**Water-jet sewer robot for large pipes**

**Who and why**
- Sewer contractors strip concrete, scale and roots from pipes without digging. Today people crawl in with lances.
- We sell 20 robots a year.

**Where it works**
- Sewers from DN 500 to DN 800, wet and often flooded: IP68.
- It goes down through a 600 mm manhole opening. No rigid length over 1,350 mm, so that it can be turned into the pipe.
- Customers won't buy a second machine for small pipes. The costly part must also run in DN 250, on the small wheels that we already sell (14 mm hexagon bore).

**What it must do**
- Jet with 2,500 bar from a pump of 50 l/min.
- Stand still against 600 N of recoil along the pipe.
- Point the jet straight ahead, and square to the wall all round the pipe.
- Carry 5 kg at the tip of the tool.
- Drive at 12 m/min or more, and pull 400 N of hose and cable.
- Show the operator the tool and the way back, in spray.
- After any stop or loss of power, the jet must end before the robot can slip.

**What it connects to**
- One vehicle cable with an M30 x 1.5 socket: 36 V, 390 W, data, wash water, air at 6 bar.
- Jet hose: 12 mm outside, M14 x 1.5 cone end, bend radius 140 mm at least.

**Limits**
- Mass: 90 kg at most.
- Works cost: €45,000 at most. Special tooling for the whole product: €15,000 at most.

**Our shop and suppliers**
- We mill, turn, grind and weld, and we assemble and test. Suppliers offer castings, forgings, sheet work, gears, mouldings, printed parts, heat treatment, coatings and circuit boards.

# The design

**Recoil beats grip**

The hardest demand is 600 N of recoil. On slime I count on a friction of 0.4, so weight alone would need 600 / (0.4 x 9.81) = 153 kg, and the limit is 90. The robot must therefore press itself against the pipe while it jets. Driving and jetting become separate states, which also helps with 390 W.

**One tractor, two running gears**

A single chassis with large wheels would be the simplest robot for DN 800, but it can't enter DN 250. So the costly part is a narrow tractor, 126 mm across its four axle stubs, which have 14 mm hexagons for the small wheels. For large pipes it sits in a lift kit with 260 mm tyres.

Large wheels straight on the stubs would save the kit's gears. Two 90 W motors of 11 N m drive through 17:26 bevels, so each side would get about 15 N m: 231 N of pull at 30 m/min. The kit's 19:38 gears halve the speed and double the pull: 30 N m a side after losses, 2 x 30 / 0.13 = 462 N, at 15 m/min. They also lift the tractor's axles 71 mm above those of the wheels.

In DN 500 the studs in the tyres' shoulders touch the pipe, and its crown lies about 419 mm above the robot's ground plane. The width over the tyres is 395 mm.

**Pressing against the crown**

A round air cylinder giving 2.8 kN at 6 bar needs a 77 mm bore, and its body is taller than its stroke. A folded air bellows is only 10 mm high. It lifts a hinged arm from 129 mm, and the pad sits at 296 mm: 2.8 x 129 / 296 = 1.2 kN. Two slotted stays end the stroke at 20 degrees, where the pad has risen about 100 mm. One to four screw-on posts of 110 mm bridge the rest from DN 500 to DN 800.

If the wheel brakes hold the drives' rated 462 N, the pad must hold 138 N. In DN 800 that force acts high above the hinge, but the posts lean back with the arm and bring the pad closer to it. The pad still presses with about 1.2 kN, so it needs a friction of 0.12. Play in the gears between brakes and wheels lets the pad take up load first, so I size the posts for 250 N. At a friction of 0.4 it could take about 330 N, for which their necks must still be worked out.

**All round the pipe**

Endless roll would need a 2,500 bar joint on the roll axis and a slip ring. A range of 400 degrees covers the pipe with a hose outside and the cables coiled inside. A 20 N m motor turns the head by 16:51 teeth, which gives about 60 N m; weight and payload need about 30. The two 55 mm bearings are only 10.5 mm apart between centres, and 600 N acts 300 mm ahead of them: 180 N m. Whether they carry that isn't shown: their static load and life must be worked out, and a wider pair fitted if they fail.

**Lifting and tilting**

Recoil square to the 219 mm arm gives 131 N m, and weight adds about 23. I design for 170. A motor on the roll axis turns a Tr10 x 2 screw, whose nut works a 26 mm crank. The lever is about 24 mm at both ends of travel, so the nut carries 170 / 0.024 = 7.1 kN. With a friction of 0.15 that takes about 7.3 of the motor's 10 N m. I rate the axis at 130 N m running and 175 peak; the self-locking screw holds the rest. Twelve hardened 2.5 mm pins join arms and hubs: 170 N m / 10.6 mm / 12 = 1.3 kN each, 272 MPa in shear.

For tilt, nozzle and payload need about 20 N m. A worm and a 32-tooth wheel give 30. With module 2 and 20 teeth the worm's lead angle would be 5.7 degrees; it would lock without a brake only while its friction stays near 0.1 or above, and 5 kg could sink onto a hand. A motor with a brake would need a longer tube, and 10 mm more would hit the camera with the arm fully raised. The pair therefore has module 1.25 on the same centres: at 3.6 degrees it locks from a friction of 0.06; its teeth, and its hold when greased, are to be tested, and if it sinks, the brake and room for it must come.

**Bringing in 2,500 bar**

The hose ends at an inlet block on the tilt axis, so the tilt shaft is also the water swivel. Beyond it, a hollow shaft spins the head. A contact seal there would wear, so a carbide bush floats on it with 0.016 mm of play and loses about 1 l/min through a weep hole. Six 0.5 mm orifices and one of 0.7 have 1.56 mm²; at 707 m/s and a flow factor of 0.7 they pass 46 l/min. Water pressure on the 6 mm shaft pushes the rotor with 7.1 kN, so the nozzle bearings are wearing parts, whose life has to be calculated before release.

**Eyes, power and the stop**

The work camera swivels in a drum that wipes its own window, with a wash jet; a second camera looks back. Five equal drive boards and one main board share a tray that passes their heat to the housing.

The pump's dump valve is held through a relay that needs the controller's consent and the brace valve on. A stop opens it at once, while the brace loses its air through a 1 mm throttle. The valve can be on while a torn air line, a missing post or an open manhole leaves the pad slack and the jet drives the robot back, so a switch that feels the pad's load must hold the relay too.

**Made from stock**

€15,000 of tooling doesn't pay for patterns and moulds across so many pieces, so nearly everything is milled or turned from stock. The four kit corners use identical pieces, which saves programs and fixtures.

- The tractor housing is nickel-plated brass: it cuts quickly, and its weight adds grip. It is milled lying down, so every hole in its ends suits a drill, reamer, countersink or tap.
- The tractor's side covers and lids and the tool's two arms are stainless 304. The pieces that we make to bear the jet water are hardened stainless 420.
- Kit housings, caps and covers are aluminium 6061, at about a third of steel's weight.
- Gears are hobbed from 16MnCr5 and hardened. The lift nut, wrist plug, swivel gland and brace stays are phosphor bronze.
- Motors, bearings, seals, bevel gears, worm wheel, wheels, valves and jet inserts are bought.

**Hose, cables, assembly and service**

The hose slides in a guide on the left and draws its length from a bight behind the robot. Wash line and cables pass through three lined holes in the roll head.

Gear trains go in first, then motors, roll module, boards and lids; brace, tail, camera, arm and nozzle follow. The tractor is then lowered into the kit. Four caps and four lock plates, with 16 screws in all, release it again, and each wheel comes off by one knurled screw. Each arm's pin holes are reamed through its own hub, so arm and hub are replaced as a pair.

**Check against the brief**

- DN 500 to DN 800: met. In DN 500, with one post fitted, about 18 mm stay free at the crown.
- DN 250: the tractor and all that stays on it fit a 195 mm circle; a wheel could slide off a plain stub, so each has an M6 thread in its end for a screw and washer, which aren't in the model yet. How the small wheels hold and run on the stubs is to be tested.
- Manhole: met; 395 x 340 mm has a diagonal of 521.
- Rigid length: met, 1,206 mm with the arm stretched out, because the tail folds. A stiff tail would make it 1,452.
- Mass: met by estimate, 78 kg.
- Speed: met, 15 m/min on the tyres' full diameter, or about 14 from DN 500 to DN 800, where they roll on the studs in their shoulders.
- Pull: missed on slime. The drives give 462 N, but with a friction of 0.4 the weight holds only about 306 N; 400 N needs 0.52, and nearly 0.8 under water, where the robot displaces about 25 litres. Each tyre therefore has 33 carbide studs in its outer shoulder, on which it runs from DN 500 to DN 800. They are to be tested for both on slime, and until they pass, the pull counts as missed; weight alone would take 102 kg even in the dry.
- Recoil: missed with a slack pad. On slime the wheels alone hold about 306 N of the 600, and nothing then ends the jet. With the pad pressed home, brakes and pad are to be tested on slime.
- Jet direction: met straight ahead, missed square to the wall. In DN 800 the roll axis lies about 145 mm below the pipe's, so at the sides the jet is 21 degrees off. The kit must set it to the pipe's height, or the buyer accept the angle; that must be settled before release. In DN 800 the tip stays about 175 mm from the crown; how well it cuts there is to be tested.
- Payload: met on roll, lift and tilt torque. Static load and life of the roll bearings must still be worked out.
- Water: 47 l/min with the leak is too near the pump's 50 to count as met; a flow factor of 0.75 would take 51. The inserts' flow must be measured, and smaller ones fitted if need be. Endurance at 2,500 bar is to be tested.
- Views in spray, stop sequence and IP68: to be tested.
- Supply: not met until the controller has a lock. The drives add up to 380 W before losses, so 390 W holds only if wheels and arm never run at full power together. The controller must lock one while the other runs, which the model doesn't show: the wheels then take 180 W and the arm 200, which leaves at least 190 W for losses and all else.
- Connections: met, with an M30 x 1.5 socket for 36 V, data, air and water, and an M14 x 1.5 cone for the hose.
- Hose: the tightest bend is estimated at 155 mm, to be tested.
- Cost and tooling: not costed; both must be before release. Stock material, equal corners and equal drive boards serve it.

**Slack pad, slippery pipe**

The model that follows doesn't have the load switch yet, and that holds up its release. The switch has to feel the pad through one to four posts, and tell a load at the crown from one that the stays take. Its place, its seal and the way of its lead into the hull have to be worked out. The studs' test on slime comes before release too.

design.py (build123d, millimetres) builds the pieces and their assembly, and ends with product, the parts list, where each made piece names the folder of its shop programs. Part 1 of 5:

FILE: design.py
"""Water-jet sewer robot in its lift kit. It drives toward -y; +x is its left side; the front wheel axis lies at y = 0."""
import math

from build123d import *


# ---------------------------------------------------------------- sizes
# Wheels
TYRE_D, TYRE_W, TRACK = 260, 85, 310
TREAD_BLOCKS, TREAD_DEPTH, TREAD_CROWN, TREAD_DIAMOND, TREAD_ROW = 33, 4, 72, 19, 9.5  # blocks a row, their height, the crown's radius, their diagonal, degrees between rows
TIE_W, TIE_H, SIPE_W, SIPES, WALL_RINGS = 1, 2, 1, (-3, 0, 3), ((55, 31.7), (87, 41.8))  # bars between the blocks, grooves in the shoulder lugs, radius and z of the side wall's rings
TYRE_VALVE_D, TYRE_VALVE_L, TYRE_VALVE_LEAN, VALVE_CAP_D, VALVE_CAP_L = 7.7, 22, 35, 10, 10  # Schrader 8V1
BEAD_D, RIM_D, RIM_W, RIM_SHEET, RIM_PCD, RIM_SPIGOT = 80, 94, 50, 1.5, 50, 30
AXLE_Z = TYRE_D / 2

# Gears: module, teeth
SIDE_MODULE, AXLE_TEETH, IDLER_TEETH, IDLER_RISE = 2, 33, 45, 10
KIT_MODULE, PINION_TEETH, WHEEL_TEETH = 1.5, 19, 38
BEVEL_MODULE, BEVEL_TEETH, CROWN_TEETH, BEVEL_FACE, BEVEL_OFFSET = 1.5, 17, 26, 7, 2
ROLL_MODULE, ROLL_PINION_TEETH, ROLL_GEAR_TEETH, ROLL_SHIFT = 1.25, 16, 51, 0.3
WORM_MODULE, WORM_PITCH_D, WORM_WHEEL_TEETH, WORM_WHEEL_W, WORM_WHEEL_D = 1.25, 20, 32, 15, 43
GEAR_W, BACKLASH, HEX_PLAY, HEX_PRESS, PRESS, FLOAT = 9, 0.12, 0.12, 0.04, 0.02, 0.2  # the last: the end play of a shaft between its two bearings
GEAR_HEX, STUB_HEX, HUB_HEX, ROLL_HEX, HEX_CORNER = 18, 14, 17, 9, 0.5
BOND, GASKET_T, GASKET_GAP = 0.04, 0.5, 0.4  # the play of a bonded seat; flat gaskets, free and squeezed
LEAD_IN, DRILL_POINT = 0.4, 118  # the chamfer at a seat's mouth; the angle of a twist drill
IDLER_PIN, IDLER_PIN_L, IDLER_PIN_SEAT, IDLER_BUSH = 10, 20, 6.5, 14
IDLER_POSITION = 0.025  # the zone in which a side's three pin holes lie, in housing and cover, each made in one set-up
PIN_PLAY = 0.04  # a pin's journal is ground so far under the bore that its bush has once it is pressed in
KIT_IDLER_Z = KIT_MODULE * (PINION_TEETH + WHEEL_TEETH) / 2
STUB_RISE = KIT_IDLER_Z + KIT_MODULE * PINION_TEETH
STUB_Z = AXLE_Z + STUB_RISE
IDLER_PITCH = SIDE_MODULE * IDLER_TEETH
IDLER_Y = math.sqrt((SIDE_MODULE * (AXLE_TEETH + IDLER_TEETH) / 2) ** 2 - IDLER_RISE**2)
WHEELBASE = 2 * IDLER_Y + 2 * IDLER_PITCH
SIDE_TRAIN = [(0, STUB_Z, AXLE_TEETH), *[(IDLER_Y + k * IDLER_PITCH, STUB_Z + IDLER_RISE, IDLER_TEETH) for k in range(3)], (WHEELBASE, STUB_Z, AXLE_TEETH)]

# Tractor
BODY_HALF, BODY_FRONT, BODY_STEP, BODY_REAR = 41, -43, 150, 517  # behind the front wheels
BODY_BOTTOM, FRONT_TOP, REAR_TOP = 157, 275, 265
BAY_HALF, BAY_UPPER_HALF, BAY_R = 23, 24.5, 9.5
FRONT_BAY, FRONT_FLOOR, FRONT_LEDGE = (-29, 136), 190, 237
REAR_BAY, REAR_FLOOR, REAR_LEDGE = (166, 503), 177, 224
GEAR_FLOOR, SIDE_T, BOSS_D, BOSS_END, STUB_END = 30, 4, 38, 53, 63  # along x
SIDE_MARGIN, LID_HALF, FRONT_LID_T, REAR_LID_T = 43, 39, 3, 4
CORD, GROOVE_W, GROOVE_DEPTH, GROOVE_OFF = 1.5, 2.1, 1.2, 3  # cord seals
MOTOR_D, MOTOR_PILOT, MOTOR_PCD, MOTOR_SHAFT, MOTOR_FLAT, MOTOR_REACH = 40, 26, 34, 10, 9, 26  # flange of a 40 mm planetary gearbox
MOTOR_JOURNAL = MOTOR_SHAFT - 0.02  # f7: the bearing's inner ring slides on and is bonded, so that no press force passes through the gearbox
TRACTION_L, ROLL_MOTOR_L, BRACKET_T, TRACTION_SET = 120, 134, 10, 38
NEEDLE_BEARING, ROLL_PILOT_H = (MOTOR_SHAFT, 22, 13), 1.5  # behind the roll pinion; the roll motor's pilot shares its seat
NEEDLE_SEAT = NEEDLE_BEARING[1] - 0.03  # P7
TRAY, TRAY_HALF, TRAY_T, TRAY_BOSS = (178, 496), 24, 3, 4
BOARD_W, BOARD_T, DRIVE_BOARD_L, MAIN_BOARD_L, BOARD_GAP, BOARD_INSET = 46, 1.6, 44, 88, 1.5, 3.2
BOARD_Z = REAR_LEDGE + TRAY_T + TRAY_BOSS
DRIVE_BOARD_Y = [TRAY[0] + 1 + DRIVE_BOARD_L / 2 + k * (DRIVE_BOARD_L + BOARD_GAP) for k in range(5)]
MAIN_BOARD_Y = DRIVE_BOARD_Y[-1] + (DRIVE_BOARD_L + MAIN_BOARD_L) / 2 + BOARD_GAP
BUS_PLUG, MOTOR_PLUG = (0, 17), (0, -14.5)  # on a drive board
PLUG_TOP, LANE_Z = BOARD_Z + BOARD_T + 17.5, REAR_TOP - 18  # a mated Micro-Fit plug; the motor cables pass beside the plugs
DRIVE_PLUGS = [(-14.2, -31.5), (0, -31.5), (14.2, -31.5), (-7.1, -24), (7.1, -24)]  # on the main board
TETHER_PLUG, CAMERA_PLUG, REVERSING_PLUG = (0, 36), (0, -40), (18, 26)
BULKHEAD_Z, BULKHEAD_D = 226, 22  # the cable way between the bays
FRONT_WALL, REAR_WALL = FRONT_BAY[0] - BODY_FRONT, BODY_REAR - REAR_BAY[1]
ROLL_WAY = (50, FRONT_WALL + BAY_R)  # diameter and depth of the way for the roll head's tail and its lines
RING_TAP, CLEVIS_TAP, FILL_TAP, GLAND_TAP = (6, 9.5), (6, 11.5), (5, 6), (12, REAR_WALL + 4)  # size and depth of the threads in the housing's ends
RING_DOWEL_SEAT, REVERSING_SEAT, REVERSING_WAY = (6 - PRESS, 8.5), (16, 10), 7
LID_TOP = REAR_TOP + REAR_LID_T
BRACE_Y, BRACE_Z, BRACE_HALF, BRACE_T, BRACE_PIN = 494, 278, 11, 8, 8
PADDLE_HALF, KNUCKLE_HALF, HINGE_HALF, HEEL_T, BRACE_BUSH_L = 30, 24, 35, 8, 12
CUSHION_Y, CUSHION_W, CUSHION_L, CUSHION_H, EAR_Y, EAR_T, PAD_Y, PAD_H = 365, 60, 110, 10, 385, 3, 198, 4
BRACE_RANGE, PADDLE_TAPER, TIP_D = 20, (330, 285), 38  # the y at which the paddle begins and ends to narrow; the boss under the pad
STAY_Y, STAY_PIN_Y, STAY_Z, STAY_W, STAY_T, STAY_PIN, STAY_PLAY = 301, 342, 283, 13, 3, 7, 0.3  # the stays that end the brace's stroke
LUG_IN, LUG_L, LUG_T, LUG_GRIP, LID_SCREW_X = 24.5, 40, 7, 3, 33
POST_D, POST_L, POST_THREAD, POST_PITCH, POST_STUD, POST_RELIEF, POSTS = 32, 110, 24, 1.5, 16, 4, 4  # one post under the pad for DN 500, and one more for each 100 up to DN 800
POST_RACK = (-62, 503, 260)  # where they ride while they aren't used
HOSE_X, GUIDE_Y, WASH_LINE_X, ELBOW_H, ELBOW_REACH = 52, 450, 42, 7, 14  # hose guide and the wash line's elbow
FOLD_Y, FOLD_Z, FOLD_PIN, FOLD_L, FOLD_HALF, FOLD_H = 540, 195, 12, 108, 6, 15
CONNECTOR_D, CONNECTOR_L, CONNECTOR_BORE, CONNECTOR_WALL, CONNECTOR_SCREW_R, VALVE_R = 80, 120, 64, 25, 36, 23

# Lift kit: x outward from the middle, z up from the wheel axis
DRUM_D, DRUM_IN, DRUM_OUT, KIT_FLOOR, KIT_COVER_T = 102, 16, 64, 53, 4
UPRIGHT_IN, UPRIGHT_HALF, CRADLE_Z, NECK_TOP, KEEL_Z, KEEL_HALF = 45.5, 36, 26, 15, -21, 34
COVER_TOP, CAP_TOP, LOCK_BOTTOM, LOCK_T, PLUG_D, PLUG_NOSE, PLUG_COLLAR = 96, 108, 51, 9, 22, 16, 26
SLOT_ANGLES, SLOT_R, SLOT_D, SLOT_L, SLOT_PIN, COVER_SCREW_R = (9, -21, -51), 48.8, 6.1, 24, (6, 20), 44.5
COVER_DOWEL = (6, 12)
EXTENSION_D, EXTENSION_END, EXTENSION_SPIGOT, EXTENSION_PCD = 72, 91, 48, 60
HUB_SHOULDER, HUB_END, RAIL_T, RAIL_R, RAIL_W = 135, 166, 8, 50, 13
MEMBER_HALF, MEMBER_BOTTOM, MEMBER_TOP, MEMBER_SET = 35, -20, 25, 56
KIT_FACE = DRUM_OUT + KIT_COVER_T
KIT_SEAL_R, KIT_SEAL_HALF, BOSS_SEAL = 38, 21, (BOSS_D + 2 * GROOVE_DEPTH, GROOVE_W - 0.5)  # the cover's cord; the recess for the ring on the tractor's boss

# Roll module and arm base: z from the roll axis
ROLL_Z, RING_D, RING_FRONT = 214, 114, -84
DISC_FACE = RING_FRONT + GASKET_GAP
DISC_D, DISC_T, ROLL_BEARING, ROLL_RIB, TAIL_D, TAIL_END = 104, 8, (55, 72, 9), 1.5, 36, -34
ROLL_CENTRES = ROLL_MODULE * (ROLL_PINION_TEETH + ROLL_GEAR_TEETH) / 2
ROLL_BEARING_Y = RING_FRONT + DISC_T + 0.5
ROLL_SHIM, ROLL_GEAR_W, GEAR_SCREW_R, WIRE_ANGLES, WIRE_D, WIRE_MOUTH = 0.5, 11.5, 22.5, (45, 90, 135), 5.2, (9, 8)
ROLL_GEAR_Y = ROLL_BEARING_Y + 2 * ROLL_BEARING[2] + ROLL_RIB + ROLL_SHIM
PINION_ROOM, RING_SCREW_R, RING_PAD, LAND_R, LAND_IN, LAND_TOP = 24, 43.5, 12, 48.5, 16, 1  # pads and lands stand through the flat gaskets, so that the screws clamp metal
DOWEL_SLOT, SMALL_SLOT, DOWEL_SLOT_LEAD = (6.3, 6.04), (5.3, 5.04), 0.3  # of two dowels, the second sits in a slot that points to the first
GEAR_SLOT, GEAR_SLOT_LEAD = (5.3, 5.06), 0.5  # the roll gear's two dowels sit in slots that point to its axis
ROLL_RANGE = (-245, 155)  # 400 degrees, shared so that the jet hose wraps the body as far one way as the other
STOP_R, STOP_PIN, STOP_ROLLER, STOP_PIN_ANGLE, STOP_SWEEP = 44, 6, 8, 330, 31  # the roller's sweep each way lets the head turn 2 degrees past its range
STOP_POCKET = STOP_PIN_ANGLE - 180 - sum(ROLL_RANGE) / 2
COIL_R, COIL_PITCH, COIL_Y = 14.2, 14, 130  # the cables' turns behind the lift motor
CLIP_D, CLIP_W, CLIP_Y, LINE_D = 41, 8, (-22, 52), 4  # the clips that hold the lines on the lift motor
BASE_HALF, BASE_FRONT, BASE_TOP, BASE_HUMP, HUMP_HALF, BASE_NOSE_R, BASE_FLANGE_T, BASE_BOSS = 25, -180, 7.5, 12.5, 10, 20, 6, 27.5
BASE_COVER_HALF, BASE_COVER_Z, BASE_COVER_T = 21, -15, 2
GREASE_WINDOW = (-9, 9, BASE_COVER_Z + 4, BASE_TOP - 7, 4.5)  # its edges and corner radius
PIVOT_Y, PIVOT_Z, PIVOT_HEX, CRANK_HEX, JOURNAL_D, JOURNAL_BUSH = -148, -30, 12, 14, 17, 19
PIVOT_ROUND = CRANK_HEX - 0.08  # the crank slides over it
SCREW_D, SCREW_PITCH, SCREW_TIP, THRUST_Y, THRUST_BORE, THRUST_D, CARRIER_THREAD = 10, 2, -108.5, -54, 12, 26, 30  # Tr10 x 2
BACKING_Y, BACKING_T = THRUST_Y + 11, 2.75  # LS 1226 behind the rear thrust bearing
NUT_D, NUT_L, NUT_BLOCK, NUT_FORK, NUT_PIN_Z, SHOE_Z, NUT_TRAVEL = 20, 60, 33, 9, -4.5, -12.5, 57  # lengths from the nut's pin; the length of its groove in the arm base
LINK_L, LINK_T, LINK_PIN, CRANK_R, CRANK_W, CRANK_LEAN = 22, 10, 8, 26, 20, 10
LINK_PIN_SEAT = LINK_PIN - PIN_PLAY - PRESS  # a reamer of 5/16 inch
CRANK_ROOM, SHOE_L, DOWEL, BASE_DOWEL_SEAT = (27, PIVOT_Z - 15, BASE_TOP - 2, 91), 46, 5, 8.5  # the room's width, floor, roof and length
LIFT_MOTOR_D, LIFT_MOTOR_L, LIFT_MOTOR_Y, LIFT_MOTOR_PCD, LIFT_SHAFT = 30, 102, -26, 20, (8, 6, 16.5)  # a shaft: its diameter, its size across two flats, its length
CARRIER_L, LINE_R = LIFT_MOTOR_Y - BACKING_Y - BACKING_T, (LIFT_MOTOR_D + LINE_D) / 2 + 0.2

# Arm: x along it, y to the robot's left, z square to both
ARM_L, ARM_ANGLE, LIFT_RANGE, TOOL_ANGLE, INLET_ANGLE = 219, 27.5, (-43, 13), 1.5, 6
ARM_IN, ARM_OUT, HUB_D, HUB_CAP_END, HUB_PCD, HUB_DOWEL = 28, 41, 27, 52, 21.2, 2.5
HUB_DOWEL_SEAT = (HUB_DOWEL - PRESS, 6)  # in the arms
ARM_CRANK, ARM_LOW, ARM_HIGH, COLLAR_IN, COLLAR_D, COLLAR_BORE, STRAP_Z = (52, 94), -11, 8, 18, 49, 30, 27.5
FAR_ARM_END, ARM_COVER, ARM_COVER_T = 192, (52, 152), 1.5
WRIST_IN, WRIST_OUT, WRIST_D, WRIST_BOSS_END, WORM_Y, BARREL, BARREL_X = -14.5, -40, 51, -49, -30, 31, (-34, 28)
WRIST_PLUG, WRIST_BUSH, BARREL_BEVEL = (47, 3), (12, 16, 6), 7.5
WORM_Z = (WORM_PITCH_D + WORM_MODULE * WORM_WHEEL_TEETH) / 2
WORM_LEAD = math.pi * WORM_MODULE
WORM_HELIX = math.degrees(math.atan(WORM_MODULE / WORM_PITCH_D))
WORM_HALF, WORM_L, WORM_END, WORM_BEARING, TUBE_THREAD, CAP_THREAD = 17, 22, 36.5, (10, 26, 8), 28, 24
WORM_JOURNAL = WORM_BEARING[0] - 0.01  # the worm is screwed in through its wheel, so the inner rings slide on and are bonded
WORM_SHOULDER, WORM_RELIEF, WORM_RELIEF_R = 13, 2, 0.5  # the relief at each shoulder is as deep as its radius
TILT_MOTOR_D, TILT_MOTOR_L, TILT_MOTOR_Z, TILT_MOTOR_PCD, TILT_SHAFT, TUBE_D, TUBE_L = 22, 88, 5, 17, (6, 4.5, 11), 26, 108
WORM_SOCKET = TILT_MOTOR_Z - BARREL_X[0] - TILT_SHAFT[2] - 0.5  # the floor of the socket for the motor's shaft
EYE, EYE_R, EYE_T, EYE_WASHER, STRAP_T = (36, 31), 11, 12.5, 1, 2
BLOCK_IN, BLOCK_OUT, BLOCK_FRONT, BLOCK_TOP, SPINDLE_D, SPINDLE_HEX, WHEEL_HEX = -13.5, 13, 24.5, 23, 16, 17, 13
INLET_FRONT, INLET_REAR, INLET_H, INLET_END, PORT_Y, SPINDLE_END, JET_THREAD = 13, -25, 26, 73, 56, 69.5, 14  # M14 x 1.5 cone joints
SWIVEL_D, SWIVEL_SEALS, SWIVEL_SEAL_L, SWIVEL_RING, SPINDLE_BORE, PLUG_SEAT = 8, ((PORT_Y - 8, 12), (PORT_Y + 4, 11)), 4, 11.3, 3.5, 6.8  # each seal's place and outside
GLAND_Y, GLAND_THREAD, GLAND_STOP, WEEP_Y, INLET_BEVEL = 30, 16, 45, 41, 5
WEEP_D, SPINDLE_START, END_SEAL_Y, END_SEAL_BORE = 2.5, WRIST_BOSS_END, -46.5, 11  # the spindle's right end comes out through the wrist case
SEAL_LEAD, SEAL_LEAD_ANGLE, SEAL_BLEND = 1.3, 20, 1  # the end seal's lead-in, ISO 3601-2, and the radius that blends it into the bore
WRIST_BUSH_Y = WORM_Y - WORM_WHEEL_W / 2 - WRIST_BUSH[2] - 0.2
WRIST_FLOOR = WORM_Y - WORM_WHEEL_W / 2 - 0.5  # of the wheel's room
SEAL_MOUTH_Y = WRIST_FLOOR - WRIST_BUSH[2]
FERRULE_D, FERRULE_Z, FERRULE_L, HOSE_D = 17, 36, 70, 12

# Nozzle: z from the tilt axis
STEM_D, STEM_HEX, STEM_REAR_HEX, NOZZLE_D, NOZZLE_REAR, NOZZLE_FRONT = 17, 22, 19, 54, 103, 182
NOZZLE_BEARING, NOZZLE_BEARING_Z, BRAKE_L, NOZZLE_THREAD, NECK_D, NECK_FLATS, WEEP_DEPTH = (17, 40, 12), 135.5, 10, 42, 14, 12, 22.5
CAP_Z, CAP_FACE, SHAFT_COLLAR = NOZZLE_BEARING_Z + 2 * NOZZLE_BEARING[2] + BRAKE_L, NOZZLE_FRONT - 1, 2
JET_SEAL_D, JET_SEAL_SEAT, JET_SEAL_Z, JET_SEAL_L = 6, 10, 118, 8  # the gap bush floats on the shaft's tail, against a shoulder that takes the water's thrust
JET_GAP, JET_RING = 0.016, (8, 2)  # its lapped play; the bore and length of the still ring that seals it in its seat
STEM_SEAT, GUARD_SEAL, GUARD_SEAL_Z = 117, (JET_SEAL_D, 16, 4), 130.5  # the edge that the stem's cone seats on; the lip seal behind the bearings
STEM_BORE, SHAFT_BORE, GALLERY_D, GALLERY_SEAT, ORIFICE, LARGE_ORIFICE = 4.5, 3.5, 8, 20.45, 0.5, 0.7  # the water way: 46 l/min at 2500 bar
HEAD_D, HEAD_REAR, HEAD_CONE, HEAD_TIP, HEAD_TIP_D = 66, 223, 265, 283, 30
CONE_PORTS, SIDE_PORTS, PORT_Z, PORT_OFFSET = (-15, -75, -140, 104), (-8, 172), 249, -4

# Camera: z from the roll axis
CAMERA_Y, CAMERA_Z, CAMERA_D, CAMERA_HALF, CHEEK_T, CHEEK_CONE = -157, 30.5, 45, 13, 10.5, 6
MOUNT_FRONT, NECK_FRONT, NECK_Z, TRUNNION_D, LENS_D, CHEEK_TAIL = -100, -133, (13, 49), 15, 12, (28, 43.5)
WASH_JET, WASH_L, WASH_ORIFICE, WASH_DIP = (23.5, -126, 54.5), 45, 40, 8.2  # it aims over the cheek at the window, 24 degrees before that meets the wiper
WIPER_HALF, WIPER_Z, WIPER_PRESS, LAMP_ANGLE = 12, NECK_Z[1] + 7, 0.3, 12
CHEEK_IN, CHEEK_NECK, CAMERA_BEARING, MOUNT_SEAM = CAMERA_HALF + 0.5, 6, (TRUNNION_D, 21, 4), 8
GROMMET_D, GROMMET_L, CROSS_WAY_Y, FLEX, CAMERA_SOCKET = 8, 7, CAMERA_Y + 30, (3, 0.3), (7, 6, 6)  # the flat cable's width and thickness, and its socket
COIL_POCKET, FLEX_WAY, GROMMET_LAP, WEB_ANGLE, CHEEK_PLUG_L = (19, 8.5), 3.5, 2, 20, 5  # in the right cheek
FLEX_Z = (CAMERA_BEARING[2] + COIL_POCKET[1]) / 2

# Screws by thread: pitch, clearance hole, head of ISO 4762, key
METRIC = {2: (0.4, 2.4, 3.8, 1.5), 2.5: (0.45, 2.9, 4.5, 2), 3: (0.5, 3.4, 5.5, 2.5), 4: (0.7, 4.5, 7, 3), 5: (0.8, 5.5, 8.5, 4), 6: (1, 6.6, 10, 5), 8: (1.25, 9, 13, 6)}
LEFT, RIGHT, BACK, AHEAD, UP, DOWN = (1, 0, 0), (-1, 0, 0), (0, 1, 0), (0, -1, 0), (0, 0, 1), (0, 0, -1)
SIDES = (1, -1)
CUT = Mode.SUBTRACT


# ---------------------------------------------------------------- sketches and features that many pieces share
def polar(r, angle):
    return r * math.cos(math.radians(angle)), r * math.sin(math.radians(angle))


def facing(origin, way, x=None):
    """A place whose z points along way."""
    return Plane(origin, x_dir=x or (BACK if abs(way[0]) > 0.9 else LEFT if not way[0] else Vector(way).cross(Vector(0.0, 0.0, 1.0))), z_dir=way).location


def at_x(x):
    return Plane.YZ.offset(x)


def at_y(y):
    """The sketch plane at y, with x and z as its axes; it extrudes toward -y."""
    return Plane.XZ.offset(-y)


def at_z(z):
    return Plane.XY.offset(z)


def span(a0, a1, b0, b1, r=0, mode=Mode.ADD):
    """A rectangle between its edges."""
    with Locations(((a0 + a1) / 2, (b0 + b1) / 2)):
        RectangleRounded(abs(a1 - a0), abs(b1 - b0), r, mode=mode) if r else Rectangle(abs(a1 - a0), abs(b1 - b0), mode=mode)


def disc(a, b, d, mode=Mode.ADD):
    with Locations((a, b)):
        Circle(d / 2, mode=mode)


def figure(*points, mode=Mode.ADD):
    area = sum(p[0] * q[1] - q[0] * p[1] for p, q in zip(points, points[1:] + points[:1]))
    Polygon(*(points if area > 0 else points[::-1]), align=None, mode=mode)


def block(x0, x1, y0, y1, z0, z1, mode=Mode.ADD):
    with Locations(((x0 + x1) / 2, (y0 + y1) / 2, (z0 + z1) / 2)):
        Box(abs(x1 - x0), abs(y1 - y0), abs(z1 - z0), mode=mode)


def inside_corners(sketch):
    """The sharp re-entrant corners of a sketch, which a cutter leaves round."""
    face = sketch.sketch_local.faces()[0]
    covered = lambda v: sum(face.is_inside(Vector(v) + Vector(*polar(0.2, a + 1.3))) for a in range(0, 360, 10))
    return [v for v in sketch.vertices() if covered(v) > 19]


def section(*rows):
    """The half section of a turned piece. A row is (diameter, z), or (diameter, z, chamfer)."""
    corners, points = [Vector(r[0] / 2, 0, r[1]) for r in rows], []
    for k, (row, p) in enumerate(zip(rows, corners)):
        points += [p + (q - p).normalized() * row[2] for q in (corners[k - 1], corners[(k + 1) % len(rows)])] if len(row) > 2 else [p]
    return Face(Wire.make_polygon(points))


def bore(places, *rows):
    """Holes at places, whose z points out of the piece. The rows (diameter, z) run from the mouth to the bottom."""
    rows = [(0, rows[0][1]), *rows, *([(0, rows[-1][1])] if rows[-1][0] else [])]
    with Locations(*places):
        add(Solid.revolve(section(*rows), 360, Axis.Z), mode=CUT)


def plain(places, d, depth, start=0):
    bore(places, (d, -start), (d, -start - depth))


def drilled(places, d, depth):
    """Holes that end in a twist drill's point."""
    bore(places, (d, 0), (d, -depth), (0, -depth - d / 2 / math.tan(math.radians(DRILL_POINT / 2))))


def seat(places, d, depth, *further, lead=LEAD_IN):
    """A bore with a lead-in; further: the (diameter, depth) of smaller bores behind it."""
    rows, last = [(d + 2 * lead, 0), (d, -lead), (d, -depth)], depth
    for size, deep in further:
        rows, last = rows + [(size, -last), (size, -deep)], deep
    bore(places, *rows)


def slot_seat(piece, place, size, depth, lead=0):
    """A dowel's slot, along the place's x."""
    with BuildSketch(place) as slot:
        SlotOverall(*size)
    extrude(slot.sketch, amount=-depth, mode=CUT)
    if lead:
        chamfer(piece.edges(Select.LAST).group_by(Axis(place))[-1], lead)


def tapped(places, m, depth, start=0, pitch=None):
    """Blind threads that begin start below the places, drilled three pitches deeper."""
    pitch = pitch or METRIC[m][0]
    core, end = round(m - pitch + 0.01, 1), -start - depth - 3 * pitch
    bore(places, (m, -start), (m, -start - depth), (core, -start - depth), (core, end), (0, end - 0.18 * core))


def counterbored(places, m, grip, above):
    """Holes for cap screws whose heads bear at the places."""
    wide = round(2 * METRIC[m][2] + 1) / 2 if m > 2 else 4.2
    bore(places, (wide, above), (wide, 0), (METRIC[m][1], 0), (METRIC[m][1], -grip))


def countersunk(places, m, grip):
    head, hole = 2.24 * m, METRIC[m][1]
    bore(places, (head, 0), (hole, (hole - head) / 2), (hole, -grip))


def hexagon(flats, turn=30):
    """A hexagon with a flat toward +x."""
    RegularPolygon(flats / 2, 6, major_radius=False, rotation=turn)


def hexagon_flats(flats, z0, z1):
    """Mills a length of a shaft to a hexagon."""
    with BuildSketch(at_z(z0)) as waste:
        Circle(flats)
        RegularPolygon(flats / 2, 6, major_radius=False, rotation=30, mode=CUT)
    extrude(waste.sketch, amount=z1 - z0, mode=CUT)


def hexagon_hole(flats, z0, z1, plane=Plane.XY, corner=0, play=HEX_PLAY):
    with BuildSketch(plane.offset(z0)) as hole:
        hexagon(flats + play)
        if corner:
            fillet(hole.vertices(), corner)
    extrude(hole.sketch, amount=z1 - z0, mode=CUT)


def spanner_flats(flats, z0, z1):
    """Two flats, toward +x and -x."""
    for s in SIDES:
        block(s * flats / 2, s * flats, -flats, flats, z0, z1, CUT)


def twin_flat_hole(d, flats, z0, z1):
    """The socket for a motor's shaft with two flats."""
    with BuildSketch(at_z(z0)) as hole:
        Circle(d / 2 + 0.03)
        Rectangle(flats + 0.06, 2 * d, mode=Mode.INTERSECT)
    extrude(hole.sketch, amount=z1 - z0, mode=CUT)


def pin_holes(z, way, circle, d, depth):
    """Two holes in a face, for a pin spanner."""
    plain([facing((0, s * circle / 2, z), way) for s in SIDES], d, depth)


def flatted_hole(d, flat, z0, z1):
    """The hole for a motor's shaft, with its flat toward +x."""
    with BuildSketch(at_z(z0)) as hole:
        Circle(d / 2 + 0.05)
        span(flat - d / 2 + 0.05, d, -d, d, mode=CUT)
    extrude(hole.sketch, amount=z1 - z0, mode=CUT)


def flank(module, teeth, shift=0.0, backlash=BACKLASH):
    """Radius and half angle of an involute tooth (20 degrees) at its root, the foot, middle and tip of its flank."""
    alpha, pitch = math.radians(20), module * teeth / 2
    base, root, tip = pitch * math.cos(alpha), pitch + module * (shift - 1.25), pitch + module * (shift + 1)
    involute = lambda a: math.tan(a) - a
    half = lambda r: math.degrees((module * (math.pi / 2 + 2 * shift * math.tan(alpha)) - backlash) / (2 * pitch) + involute(alpha) - involute(math.acos(min(base / r, 1))))
    foot = max(base, root + 0.15 * module)
    return [(r, half(r)) for r in (root, foot, (foot + tip) / 2, tip)]


def toothed(module, teeth, shift=0.0, backlash=BACKLASH):
    """The outline of a spur gear, with a tooth on +x."""
    rows, edges = flank(module, teeth, shift, backlash), []
    for k in range(teeth):
        middle = 360 * k / teeth
        rise, fall = ([polar(r, middle + way * a) for r, a in rows] for way in (-1, 1))
        edges += [Edge.make_line(*rise[:2]), Edge.make_three_point_arc(*rise[1:]), Edge.make_three_point_arc(rise[3], polar(rows[3][0], middle), fall[3]),
                  Edge.make_three_point_arc(*fall[:0:-1]), Edge.make_line(fall[1], fall[0]), Edge.make_line(fall[0], polar(rows[0][0], middle + 360 / teeth - rows[0][1]))]
    return Face(Wire(edges))


def meshing(phase, teeth, mate_teeth, direction):
    """Where a tooth of the mate points, if one of the gear points to phase and the mate lies toward direction."""
    return direction + 180 - (phase - direction) * teeth / mate_teeth + 180 / mate_teeth


# ---------------------------------------------------------------- places of screws and pins
MIDDLE = WHEELBASE / 2
CUSPS = [(-MIDDLE - 37, 163), (-MIDDLE - 37, 240), (-MIDDLE + 33, 163), (-MIDDLE + 33, 252), (-IDLER_PITCH / 2, 164), (-IDLER_PITCH / 2, 258)]
SIDE_SCREWS = [facing((BODY_HALF + SIDE_T, s * y, z), LEFT) for s in SIDES for y, z in CUSPS]
SIDE_AXLES = [facing((BODY_HALF, s * MIDDLE, STUB_Z), LEFT) for s in SIDES]
SIDE_PINS = [facing((BODY_HALF, y - MIDDLE, z), LEFT) for y, z, _ in SIDE_TRAIN[1:4]]
FLANKS = [Location((0, MIDDLE, 0), (0, 0, turn)) for turn in (0, 180)]
FRONT_LID_SCREWS = [Location((s * 33.5, y, FRONT_TOP + FRONT_LID_T)) for s in SIDES for y in (-22, 32, 86, 140)]
REAR_LID_SCREWS = [Location((s * x, y, LID_TOP)) for s in SIDES for x, y in ((14, 157), (LID_SCREW_X, 200), (LID_SCREW_X, 410))]
LUGS = [Location((0, STAY_Y, LID_TOP), (0, 0, turn)) for turn in (0, 180)]
LUG_SCREWS = [Location((LID_SCREW_X, s * (LUG_L / 2 - 6), LUG_GRIP)) for s in SIDES]
EAR_SCREWS = [Location((s * LID_SCREW_X, EAR_Y, LID_TOP + EAR_T)) for s in SIDES]
STAY_SCREWS = [facing((s * PADDLE_HALF, y, STAY_Z), (s, 0, 0)) for y in (STAY_Y, STAY_PIN_Y) for s in SIDES]
HINGE_SCREWS = [Location((s * 32, 510, LID_TOP + HEEL_T)) for s in SIDES]
CUSHION_SCREWS = [Location((0, CUSHION_Y + s * 35, LID_TOP + CUSHION_H + BRACE_T)) for s in SIDES]
GUIDE_SCREW = Location((LID_SCREW_X, GUIDE_Y, LID_TOP + 2))
PIN_LOCKS = [Location(((KNUCKLE_HALF + HINGE_HALF) / 2, BRACE_Y, BRACE_Z + 8)), Location((13, FOLD_Y, FOLD_Z + 16))]
WASH_PORT, RELIEF_PORT = Location((16, 173, LID_TOP)), Location((16, 125, FRONT_TOP + FRONT_LID_T))
CUSHION_PORT = Location((0, (CUSHION_L - CUSHION_W) / 2, 3.5), (0, 0, 135)) * facing((CUSHION_W / 2 + 10, 0, 0), LEFT)  # its mouth, at the cushion's rear right corner
TRACTION = [Location((s * BEVEL_OFFSET, WHEELBASE - s * TRACTION_SET, STUB_Z), (0, 0, 90 - 90 * s)) for s in SIDES]
MOTOR_SCREWS = [Location(polar(MOTOR_PCD / 2, 45 + 90 * k)) for k in range(4)]
ROLL_MOTOR_HOLES = [Location(polar(MOTOR_PCD / 2, 45 * k)) for k in range(8)]
ROLL_MOTOR_SCREWS = [ROLL_MOTOR_HOLES[k] for k in (0, 4, 5, 7)]  # none near the rim of the roll gasket
BRACKET_FEET = [facing((s * 5.5, BRACKET_T / 2, REAR_FLOOR - STUB_Z - 13), DOWN) for s in SIDES]
TRAY_SCREWS = [Location((s * 5.5, BRACKET_T / 2, REAR_LEDGE + TRAY_T - STUB_Z)) for s in SIDES]
CLEVIS_SCREWS = [facing((s * 32.5, BODY_REAR + 6, FOLD_Z + z), BACK) for s in SIDES for z in (-15, 17)]
CLEVIS_THREADS = [facing((p.position.X, BODY_REAR, p.position.Z), BACK) for p in CLEVIS_SCREWS]
REAR_GLAND, REAR_CAMERA, FILL_PORT = (facing((x, BODY_REAR, z), BACK) for x, z in ((-15.5, 242), (13, 242), (0, 256)))
ROLL_AXIS = Location((0, 0, ROLL_Z))
ROLL_MOTOR = facing((0, FRONT_BAY[0], ROLL_Z + ROLL_CENTRES), AHEAD)
ROLL_WAY_MOUTH, NEEDLE_MOUTH = (facing((0, BODY_FRONT, ROLL_Z + z), AHEAD) for z in (0, ROLL_CENTRES))
RING_SCREWS = [facing((x, -65, z), AHEAD) for x, z in (polar(RING_SCREW_R, a) for a in (52.5, 127.5, 242.5, 297.5))]
RING_THREADS = [facing((p.position.X, BODY_FRONT, ROLL_Z + p.position.Z), AHEAD) for p in RING_SCREWS]
STOP_PIN_HOLE = Rot(0, -STOP_PIN_ANGLE, 0) * facing((STOP_R, RING_FRONT + DISC_T, 0), BACK)
RING_DOWELS = [facing((s * 12, BODY_FRONT, -44), AHEAD) for s in SIDES]
GEAR_SCREWS = [facing((x, RING_FRONT + 4.5, z), AHEAD) for x, z in (polar(GEAR_SCREW_R, a) for a in (67.5, 112.5, 210, 250, 290, 330))]
GEAR_DOWELS = [facing((s * GEAR_SCREW_R, ROLL_GEAR_Y, 0), BACK) for s in SIDES]
GEAR_SLOTS = [place * Rot(180, 0, 0) for place in GEAR_DOWELS]
CARRIER_LOCKS = [facing((s * (CARRIER_THREAD / 2 + 4), TAIL_END - 4, 0), (s, 0, 0)) for s in SIDES]
SHOE_SCREW = facing((0, DISC_FACE - 18, -20), AHEAD)
WIRE_WAYS = [facing((x, RING_FRONT, z), AHEAD) for x, z in (polar(GEAR_SCREW_R, a) for a in WIRE_ANGLES)]
BASE_SCREWS = [facing((s * 33, RING_FRONT - BASE_FLANGE_T, z), AHEAD) for s in SIDES for z in (-11, -29)]
BASE_DOWELS = [facing((s * 20, DISC_FACE, -3), AHEAD) for s in SIDES]
BASE_SLOT = BASE_DOWELS[1] * Rot(180, 0, 0)
BASE_COVER_SCREWS = [facing((s * 17, BASE_FRONT, z), AHEAD) for s in SIDES for z in (BASE_COVER_Z + 4, BASE_TOP - 4)]
GREASE_PLUG = facing((0, BASE_FRONT, BASE_COVER_Z + 6), AHEAD)
LIFT_MOTOR_SCREWS = [Location((*polar(LIFT_MOTOR_PCD / 2, 45 + 90 * k), 4)) for k in range(4)]
TILT_MOTOR_SCREWS = [facing((*polar(TILT_MOTOR_PCD / 2, 45 + 90 * k), TILT_MOTOR_Z - 4), DOWN) for k in range(4)]
MOUNT_SCREWS = [facing((s * 40, MOUNT_FRONT, 21), AHEAD) for s in SIDES]
MOUNT_GLANDS = [facing((s * 23, MOUNT_FRONT, 17), AHEAD) for s in SIDES]
CHEEKS = [facing((s * CHEEK_IN, CAMERA_Y, CAMERA_Z), (s, 0, 0)) for s in SIDES]
CHEEK_SCREWS = [Location((39, s * 6, CHEEK_T - CHEEK_CONE)) for s in SIDES]
FLEX_WAY_MOUTH = facing((CHEEK_TAIL[1], 0, FLEX_Z), LEFT)
WIPER_SCREWS = [Location((s * 7, -122, NECK_Z[1] + 6)) for s in SIDES]
LAMPS = [Rot(0, 0, s * LAMP_ANGLE) * facing((CAMERA_D / 2 - 0.2, 0, z), LEFT) for s in (-1, 1) for z in (-8.8, 8.8)]
HUB_SCREWS = [Location((*polar(HUB_PCD / 2, 60 * k), HUB_CAP_END - 2.5)) for k in range(6)]
HUB_DOWELS = [Location((*polar(HUB_PCD / 2, 30 + 60 * k), ARM_OUT + 9)) for k in range(6)]
HUB_PIN_MOUTHS = [Location((p.position.X, p.position.Y, ARM_OUT)) for p in HUB_DOWELS]
HUB_SIDES = [facing((0, 0, 0), way, LEFT) for way in (BACK, AHEAD)]
WRIST_SCREWS = [facing((x, -ARM_OUT + 5.5, z), AHEAD) for x, z in ((-46.5, 3), (-32.5, -8))]
WRIST_DOWELS = [facing((x, -ARM_IN, z), AHEAD) for x, z in ((-47.5, -8.5), (-31.5, 3.5))]
WRIST_SLOT = facing(WRIST_DOWELS[0].position + (ARM_L, ARM_IN - ARM_OUT, 0), AHEAD, tuple(WRIST_DOWELS[1].position - WRIST_DOWELS[0].position))
ARM_DRAIN = Pos(FAR_ARM_END - 2, -ARM_IN - 4.5, -12.5) * Rot(0, 135, 0)
ARM_COVER_SCREWS = [facing((x, -ARM_IN + ARM_COVER_T, 0), BACK) for x in (ARM_COVER[0] + 8, ARM_COVER[1] - 9)]
COLLAR_SCREW = facing((9, (COLLAR_IN + ARM_IN) / 2, -19.5), LEFT)
STRAP_SCREW = Location((0, (COLLAR_IN + ARM_IN) / 2, STRAP_Z + STRAP_T))

INLET_PEG = Rot(0, 0, INLET_ANGLE - ARM_ANGLE) * facing((0, -COLLAR_BORE / 2, STRAP_SCREW.position.Y), AHEAD)  # the strap screw's hole in the inlet block
INLET_WEEPS = [facing((x, s * INLET_H / 2, z), (0, s, 0)) for x, s, z in ((0, 1, WEEP_Y), (INLET_REAR + 11.5, 1, PORT_Y), (0, -1, SPINDLE_END))]  # the last, behind the outer seal
GLAND_LOCK = facing((0, INLET_H / 2, GLAND_Y + 5), BACK)
TOOL_WEEP = facing((SPINDLE_HEX / 2 + 2, -BLOCK_TOP, 0), AHEAD)  # beside the stem's cone
LINK_SCREWS = [Location((0, s * 8, CONNECTOR_WALL)) for s in SIDES]
CONNECTOR_GLAND, VENT_PORT, *CONNECTOR_PORTS = (facing((x, y, 0), DOWN) for x, y in ((-17, -19), (23, 6), (14, -23), (24, -11)))
EYE_BOLT = facing((0, 2 - CONNECTOR_D / 2, 14), AHEAD)
VALVE_ANGLES = (0, 180, 90)  # brace, wash selector, wash shut-off
VALVES = [facing((*polar(VALVE_R, a), CONNECTOR_L - 14), DOWN) for a in VALVE_ANGLES]
CONNECTOR_SCREWS = [Location((*polar(CONNECTOR_SCREW_R, 30 + 60 * k), CONNECTOR_L + 8)) for k in range(6)]
CORNERS = [Location((0, y, AXLE_Z), (0, 0, turn)) for y in (0, WHEELBASE) for turn in (0, 180)]  # front left, front right, rear left, rear right
KIT_SCREWS = [facing((KIT_FACE, *polar(COVER_SCREW_R, a)), LEFT) for a in (-90, 150, 210, 30, -30)]
COVER_DOWELS = [facing((DRUM_OUT, y, z), LEFT) for y, z in ((29, 45), (15, -42))]
COVER_SLOT = facing(COVER_DOWELS[1].position, RIGHT, tuple(COVER_DOWELS[0].position - COVER_DOWELS[1].position))
SLOTS = [facing((DRUM_OUT, s * y, z), LEFT) for y, z in (polar(SLOT_R, a) for a in SLOT_ANGLES) for s in SIDES]
CAP_SCREWS = [Location(((UPRIGHT_IN + DRUM_OUT) / 2, s * 28, STUB_RISE + 28)) for s in SIDES]
LOCK_SCREWS = [facing((KIT_FACE + LOCK_T, s * 18, 102), LEFT) for s in SIDES]
CROSS_SCREW = facing((10, 24.5, -4), LEFT)
MEMBER_SCREWS = [Location((8, s * 11, NECK_TOP + 4.5)) for s in SIDES]
EXTENSION_SCREWS = [facing((DRUM_OUT, *polar(EXTENSION_PCD / 2, 45 + 90 * k)), RIGHT) for k in range(4)]
TYRE_VALVE = Location((BEAD_D / 2 - RIM_SHEET + 0.5, 0, 10), (0, -TYRE_VALVE_LEAN, 0))
RIM_SCREWS = [Location((*polar(RIM_PCD / 2, 45 + 90 * k), TRACK / 2 + RIM_SHEET)) for k in range(4)]
KIT_AXIS = facing((0, 0, 0), LEFT)
SPINDLE_PLUGS = [Location((0, 0, SPINDLE_END)), facing((0, 0, SPINDLE_START), DOWN)]
NOZZLE_WEEPS = [Rot(0, 0, 200) * facing((NOZZLE_D / 2, 0, z), LEFT) for z in (STEM_SEAT - 2, GUARD_SEAL_Z - WEEP_D / 2)]  # behind the cone and behind the gap bush
HEAD_WEEP = Rot(0, 0, 135) * facing((HEAD_D / 2, 0, HEAD_REAR + GALLERY_SEAT - 2), LEFT)  # behind the shaft's cone
CAP_LOCK = Rot(0, 0, -68) * facing((NOZZLE_THREAD / 2 + 5, 0, CAP_Z + 3), LEFT)
BALANCING_HOLES = [Rot(0, 0, a) * facing((HEAD_D / 2, 0, z), LEFT) for a, z in ((-18, 261), (20, 247), (45, 229), (-85, 232), (-80, 259))]
BALANCING_HOLES += [Rot(0, 0, 170) * Pos(HEAD_D / 2 - 5, 0, HEAD_CONE + 5) * Rot(0, 45, 0)]


def board_holes(length):
    return [(s * (BOARD_W / 2 - BOARD_INSET), e * (length / 2 - BOARD_INSET)) for s in SIDES for e in SIDES]


BOARD_SCREWS = [Location((x, middle + y, BOARD_Z + BOARD_T)) for middle, length in [*[(y, DRIVE_BOARD_L) for y in DRIVE_BOARD_Y], (MAIN_BOARD_Y, MAIN_BOARD_L)] for x, y in board_holes(length)]


def jet_ports():
    """The mouths of the nozzle head's inserts: the tip, the cone, and the side, whose offset turns the head the way that tightens its thread.
    The fourth of the cone has the large orifice, and balances the thrust of the other three."""
    r, z = HEAD_D / 2 - 7.5, HEAD_CONE + 7.5
    cone = [Rot(0, 0, a) * Pos(r, 0, z) * Rot(0, 45, 0) for a in CONE_PORTS]
    side = [Rot(0, 0, a) * Pos(HEAD_D / 2, PORT_OFFSET, PORT_Z) * Rot(0, 90, 0) for a in SIDE_PORTS]
    return [Pos(0, 0, HEAD_TIP), *cone, *side]


def every(frames, places):
    return [frame * place for frame in frames for place in places]


def sunk(places, depth):
    return [place * Pos(0, 0, -depth) for place in places]


def local(frame, places):
    return [frame.inverse() * place for place in places]


# ---------------------------------------------------------------- tractor
def train_outline(grow):
    """The room round a side's five gears, about the middle of the wheelbase, with rounded cusps."""
    with BuildSketch() as room:
        for y, z, teeth in SIDE_TRAIN:
            disc(y - MIDDLE, z, SIDE_MODULE * (teeth + 2) + 2 + 2 * grow)
        fillet(inside_corners(room), 10 - grow)
    return room.sketch


def bay_outline(bay, grow):
    with BuildSketch() as room:
        span(-BAY_UPPER_HALF - grow, BAY_UPPER_HALF + grow, bay[0] - grow, bay[1] + grow, (4.5 if bay == FRONT_BAY else 6.5) + grow)
    return room.sketch


def make_housing():
    """Every hole in its two ends is one that drill, reamer, countersink and tap can cut."""
    with BuildPart() as housing:
        with BuildSketch(at_x(-BODY_HALF)):
            span(BODY_FRONT, BODY_REAR, BODY_BOTTOM, REAR_TOP)
            span(BODY_FRONT, BODY_STEP, BODY_BOTTOM, FRONT_TOP)
        extrude(amount=2 * BODY_HALF)
        for bay, top, ledge, floor in ((FRONT_BAY, FRONT_TOP, FRONT_LEDGE, FRONT_FLOOR), (REAR_BAY, REAR_TOP, REAR_LEDGE, REAR_FLOOR)):
            with BuildSketch(at_z(top)):
                span(-BAY_HALF, BAY_HALF, *bay, BAY_R)
            extrude(amount=floor - top, mode=CUT)
            extrude(at_z(top) * bay_outline(bay, 0), amount=ledge - top, mode=CUT)
            extrude(at_z(top) * (bay_outline(bay, GROOVE_OFF + GROOVE_W / 2) - bay_outline(bay, GROOVE_OFF - GROOVE_W / 2)), amount=-GROOVE_DEPTH, mode=CUT)
        room, groove = train_outline(0), train_outline(GROOVE_OFF + GROOVE_W / 2) - train_outline(GROOVE_OFF - GROOVE_W / 2)
        for side in FLANKS:
            extrude(side * (at_x(BODY_HALF) * room), amount=GEAR_FLOOR - BODY_HALF, mode=CUT)
            extrude(side * (at_x(BODY_HALF) * groove), amount=-GROOVE_DEPTH, mode=CUT)
        seat(sunk(every(FLANKS, SIDE_AXLES), BODY_HALF - GEAR_FLOOR), 26, 5 + FLOAT, (23.5, 8))  # 6803
        seat(sunk(every(FLANKS, SIDE_PINS), BODY_HALF - GEAR_FLOOR), IDLER_PIN - PRESS, 8)
        tapped(every(FLANKS, SIDE_SCREWS), 4, 7.5, SIDE_T)
        tapped(FRONT_LID_SCREWS, 4, 8.5, FRONT_LID_T)
        tapped(REAR_LID_SCREWS, 4, 7.5, REAR_LID_T)
        tapped(every(LUGS, LUG_SCREWS), 4, 10.5, LUG_GRIP + REAR_LID_T)
        tapped(EAR_SCREWS, 4, 10.5, EAR_T + REAR_LID_T)
        tapped(HINGE_SCREWS, 6, 14.5, HEEL_T + REAR_LID_T)
        tapped([GUIDE_SCREW], 5, 11.5, 2 + REAR_LID_T)
        counterbored(every(TRACTION, BRACKET_FEET), 5, 13, REAR_FLOOR - BODY_BOTTOM - 13)
        drilled([ROLL_WAY_MOUTH], *ROLL_WAY)
        seat([NEEDLE_MOUTH], NEEDLE_SEAT, FRONT_WALL)
        countersunk(every([NEEDLE_MOUTH], ROLL_MOTOR_SCREWS), 3, FRONT_WALL)
        tapped(RING_THREADS, *RING_TAP)
        seat(every([ROLL_AXIS], RING_DOWELS), *RING_DOWEL_SEAT)
        plain([facing((0, FRONT_BAY[1] - 1, BULKHEAD_Z), AHEAD)], BULKHEAD_D, REAR_BAY[0] - FRONT_BAY[1] + 2)
        tapped(CLEVIS_THREADS, *CLEVIS_TAP)
        plain([REAR_GLAND], *GLAND_TAP)
        plain([FILL_PORT], *FILL_TAP)
        plain([FILL_PORT], 4.2, REAR_WALL + 1)
        seat([REAR_CAMERA], *REVERSING_SEAT, (REVERSING_WAY, REAR_WALL + 1))
        drilled([REAR_CAMERA], *REVERSING_SEAT)
    return housing.part


def make_side_cover():
    with BuildPart() as cover:
        with BuildSketch(at_x(BODY_HALF)):
            span(-MIDDLE - SIDE_MARGIN, MIDDLE + SIDE_MARGIN, BODY_BOTTOM, REAR_TOP, 4)
        extrude(amount=SIDE_T)
        with BuildSketch(at_x(BODY_HALF)):
            for s in SIDES:
                disc(s * MIDDLE, STUB_Z, BOSS_D - 0.06)
        extrude(amount=BOSS_END - BODY_HALF)
        inward = Rot(180, 0, 0)
        seat([p * inward for p in SIDE_AXLES], 32, 7, (28, BOSS_END - BODY_HALF))  # 6804, lip seal
        seat([p * inward for p in SIDE_PINS], IDLER_PIN - PRESS, 2.8)
        countersunk(SIDE_SCREWS, 4, SIDE_T)
    return cover.part


def make_front_lid():
    with BuildPart() as lid:
        with BuildSketch(at_z(FRONT_TOP)):
            span(-LID_HALF, LID_HALF, BODY_FRONT + 4, BODY_STEP - 2, 6)
        extrude(amount=FRONT_LID_T)
        with BuildSketch(at_z(FRONT_TOP)):  # room for the roll motor
            span(-12, 12, FRONT_BAY[0] - 0.5, FRONT_BAY[0] + ROLL_MOTOR_L + 2, 4.2)
        extrude(amount=1.3, mode=CUT)
        countersunk(FRONT_LID_SCREWS, 4, FRONT_LID_T)
        plain([RELIEF_PORT], 8, FRONT_LID_T)
    return lid.part


def make_rear_lid():
    with BuildPart() as lid:
        with BuildSketch(at_z(REAR_TOP)):
            span(-LID_HALF, LID_HALF, BODY_STEP + 1, BODY_REAR, 4)
        extrude(amount=REAR_LID_T)
        countersunk(REAR_LID_SCREWS, 4, REAR_LID_T)
        plain(HINGE_SCREWS, 6.6, REAR_LID_T, HEEL_T)
        plain([GUIDE_SCREW], 5.5, REAR_LID_T, 2)
        plain(every(LUGS, LUG_SCREWS), 4.5, REAR_LID_T, LUG_GRIP)
        plain(EAR_SCREWS, 4.5, REAR_LID_T, EAR_T)
        plain([WASH_PORT], 8, REAR_LID_T)
    return lid.part


def axle(driven):
    """z is the distance from the tractor's middle. The rear axle has a nose for the crown gear. The lip seal's land is smaller than the bearing that passes it."""
    nose = [(0, 9), (16.4, 9, 0.5), (16.4, 22.5), (17.01, 22.5)] if driven else [(0, 24), (17.01, 24, 0.5)]
    with BuildPart() as shaft:
        revolve(section(*nose, (17.01, GEAR_FLOOR), (20.6, GEAR_FLOOR), (20.6, BODY_HALF - 1), (23, BODY_HALF - 1), (23, BODY_HALF), (20.01, BODY_HALF),
                        (20.01, BODY_HALF + 7), (19.9, BODY_HALF + 7.5), (19.9, KIT_FLOOR + 1, 0.6), (16, KIT_FLOOR + 1), (16, STUB_END, 0.6), (0, STUB_END)), Axis.Z)
        hexagon_flats(GEAR_HEX, GEAR_FLOOR, BODY_HALF - 1)
        hexagon_flats(STUB_HEX, KIT_FLOOR + 1, STUB_END)
        tapped([Pos(0, 0, STUB_END)], 6, 12)  # for the screw and washer that hold a small wheel
        if driven:
            hexagon_flats(STUB_HEX, 9, 22.5)
    return shaft.part


def make_front_axle():
    return axle(False)


def make_rear_axle():
    return axle(True)


def hexagon_gear(module, teeth, flats, hub=0):
    with BuildPart() as gear:
        extrude(toothed(module, teeth), amount=GEAR_W)
        if hub:
            revolve(section((0, -0.9), (hub, -0.9), (hub, 0), (0, 0)), Axis.Z)
        hexagon_hole(flats, -1, GEAR_W, corner=HEX_CORNER)
    return gear.part


def bushed_gear(module, teeth):
    with BuildPart() as gear:
        extrude(toothed(module, teeth), amount=GEAR_W)
        seat([Pos(0, 0, GEAR_W)], IDLER_BUSH, GEAR_W)
    return gear.part


def make_axle_gear():
    return hexagon_gear(SIDE_MODULE, AXLE_TEETH, GEAR_HEX, 22.5)


def make_idler():
    return bushed_gear(SIDE_MODULE, IDLER_TEETH)


def make_idler_pin():
    """Its seat is pressed in; its journal is the smaller, and the bush runs on it."""
    journal = IDLER_PIN - PIN_PLAY
    with BuildPart() as pin:
        revolve(section((0, 0), (IDLER_PIN, 0, 0.6), (IDLER_PIN, IDLER_PIN_SEAT), (journal, IDLER_PIN_SEAT), (journal, IDLER_PIN_L, 0.4), (0, IDLER_PIN_L)), Axis.Z)
    return pin.part


def make_motor_bracket():
    """The motor's face lies at the origin, its shaft toward +y."""
    with BuildPart() as bracket:
        block(-BAY_HALF + 0.2 - BEVEL_OFFSET, BAY_HALF - 0.2 - BEVEL_OFFSET, 0, BRACKET_T, REAR_FLOOR - STUB_Z, REAR_LEDGE - STUB_Z)
        face = facing((0, BRACKET_T, 0), BACK)
        seat([face], MOTOR_PILOT - PRESS, BRACKET_T)
        counterbored(sunk(every([face], MOTOR_SCREWS), 4), 3, BRACKET_T - 4, 4)
        tapped(BRACKET_FEET, 5, 8.2, 13)
        tapped(TRAY_SCREWS, 3, 6, TRAY_T)
    return bracket.part


def make_board_tray():
    with BuildPart() as tray:
        with BuildSketch(at_z(REAR_LEDGE)):
            span(-TRAY_HALF, TRAY_HALF, TRAY[0], TRAY[1] + 1, 3)
        extrude(amount=TRAY_T)
        with BuildSketch(at_z(REAR_LEDGE)):
            with Locations(*[(p.position.X, p.position.Y) for p in BOARD_SCREWS]):  # a pad under each corner of the boards
                Rectangle(6.5, 8.4)
            span(-TRAY_HALF, TRAY_HALF, TRAY[0], TRAY[1] + 1, 3, Mode.INTERSECT)
        extrude(amount=TRAY_T + TRAY_BOSS)
        plain(BOARD_SCREWS, 2.5, TRAY_T + TRAY_BOSS, BOARD_T)
        countersunk(every(TRACTION, TRAY_SCREWS), 3, TRAY_T)
    return tray.part


def bare_board(length):
    with BuildPart() as board:
        with BuildSketch():
            Rectangle(BOARD_W, length)
            with Locations(*board_holes(length)):
                Circle(2.7 / 2, mode=CUT)
        extrude(amount=BOARD_T)
    return board.part


def make_drive_board():
    return bare_board(DRIVE_BOARD_L)


def make_main_board():
    return bare_board(MAIN_BOARD_L)


def make_brace_hinge():
    """Its heel also holds down the rear of the lid; the posts ride in its ear."""
    x, y, z = POST_RACK
    with BuildPart() as hinge:
        with BuildSketch(at_x(-HINGE_HALF)):
            span(BRACE_Y - 8, BRACE_Y + 8, LID_TOP, BRACE_Z)
            disc(BRACE_Y, BRACE_Z, 16)
            span(BRACE_Y, BRACE_Y + 8, BRACE_Z, BRACE_Z + 8)
            span(BRACE_Y, y, LID_TOP, LID_TOP + HEEL_T)
        extrude(amount=2 * HINGE_HALF)
        with BuildSketch(at_y(BODY_REAR)):
            span(x, LID_HALF, LID_TOP, LID_TOP + HEEL_T)
            span(x - POST_D / 2 - 1, -BODY_HALF - 0.5, z - POST_D / 2 - 1, LID_TOP + HEEL_T)
        extrude(amount=BODY_REAR - y)
        block(-KNUCKLE_HALF - 0.2, KNUCKLE_HALF + 0.2, BRACE_Y - 9, BRACE_Y + 10, LID_TOP, BRACE_Z + 9, CUT)
        plain([facing((HINGE_HALF, BRACE_Y, BRACE_Z), LEFT)], BRACE_PIN - PRESS, 2 * HINGE_HALF)
        plain(HINGE_SCREWS, 6.6, HEEL_T)
        plain(PIN_LOCKS[:1], 4, 8)
        plain([facing(POST_RACK, AHEAD)], POST_THREAD, BODY_REAR - y)
    return hinge.part


def make_brace_arm(grinding_stock=0):
    """The hinge lies at the origin. The cushion lifts its paddle until the stays hold it; its weight brings it down. Pad or posts screw into its tip."""
    under, tip = LID_TOP + CUSHION_H - BRACE_Z, PAD_Y - BRACE_Y
    top, paddle, end = under + BRACE_T, CUSHION_Y - CUSHION_L / 2 - 4 - BRACE_Y, tip - TIP_D
    with BuildPart() as arm:
        with BuildSketch(at_x(-PADDLE_HALF)) as side:
            figure((0, -7), (0, top), (end, top), (end, -7), (paddle - 14, -7), (paddle, under), (-40, under))
            fillet(inside_corners(side), 8)
            disc(0, under, 2 * BRACE_T)
        extrude(amount=2 * PADDLE_HALF)
        with BuildSketch(at_z(-10)) as plan:
            edge = [(KNUCKLE_HALF, 10), (KNUCKLE_HALF, -14), (PADDLE_HALF, -30), (PADDLE_HALF, PADDLE_TAPER[0] - BRACE_Y), (BRACE_HALF, PADDLE_TAPER[1] - BRACE_Y), (BRACE_HALF, tip)]
            figure(*edge, *[(-x, y) for x, y in edge[::-1]])
            disc(0, tip, TIP_D)
            fillet(inside_corners(plan), 8)
        extrude(amount=20, mode=Mode.INTERSECT)
        plain([facing((KNUCKLE_HALF, 0, 0), LEFT)], BRACE_PIN + 2 - grinding_stock, 2 * KNUCKLE_HALF)
        plain([Location((0, tip, top))], POST_THREAD, top + 7)
        tapped(local(Pos(0, BRACE_Y, BRACE_Z), STAY_SCREWS[2:]), 5, 9)
        countersunk(local(Pos(0, BRACE_Y, BRACE_Z), CUSHION_SCREWS), 4, BRACE_T)
    return arm.part


def stay_reach(angle):
    """From a stay's pivot to the arm's pin, with the brace lifted by that angle."""
    pin = Vector(STAY_PIN_Y - BRACE_Y, STAY_Z - BRACE_Z).rotate(Axis.Z, -angle)
    return (pin - Vector(STAY_Y - BRACE_Y, STAY_Z - BRACE_Z)).length


def make_brace_stay():
    """It swings on its lug, at the origin; the arm's pin comes to the end of its slot at the top of the stroke."""
    near, far = stay_reach(0) - 2, stay_reach(BRACE_RANGE) - STAY_PLAY / 2
    with BuildPart() as stay:
        with BuildSketch():
            with Locations((far / 2 + 1, 0)):
                SlotCenterToCenter(far + 2, STAY_W)
            with Locations(((near + far) / 2, 0)):
                SlotCenterToCenter(far - near, STAY_PIN + STAY_PLAY, mode=CUT)
            Circle((STAY_PIN + STAY_PLAY) / 2, mode=CUT)
        extrude(amount=STAY_T)
    return stay.part
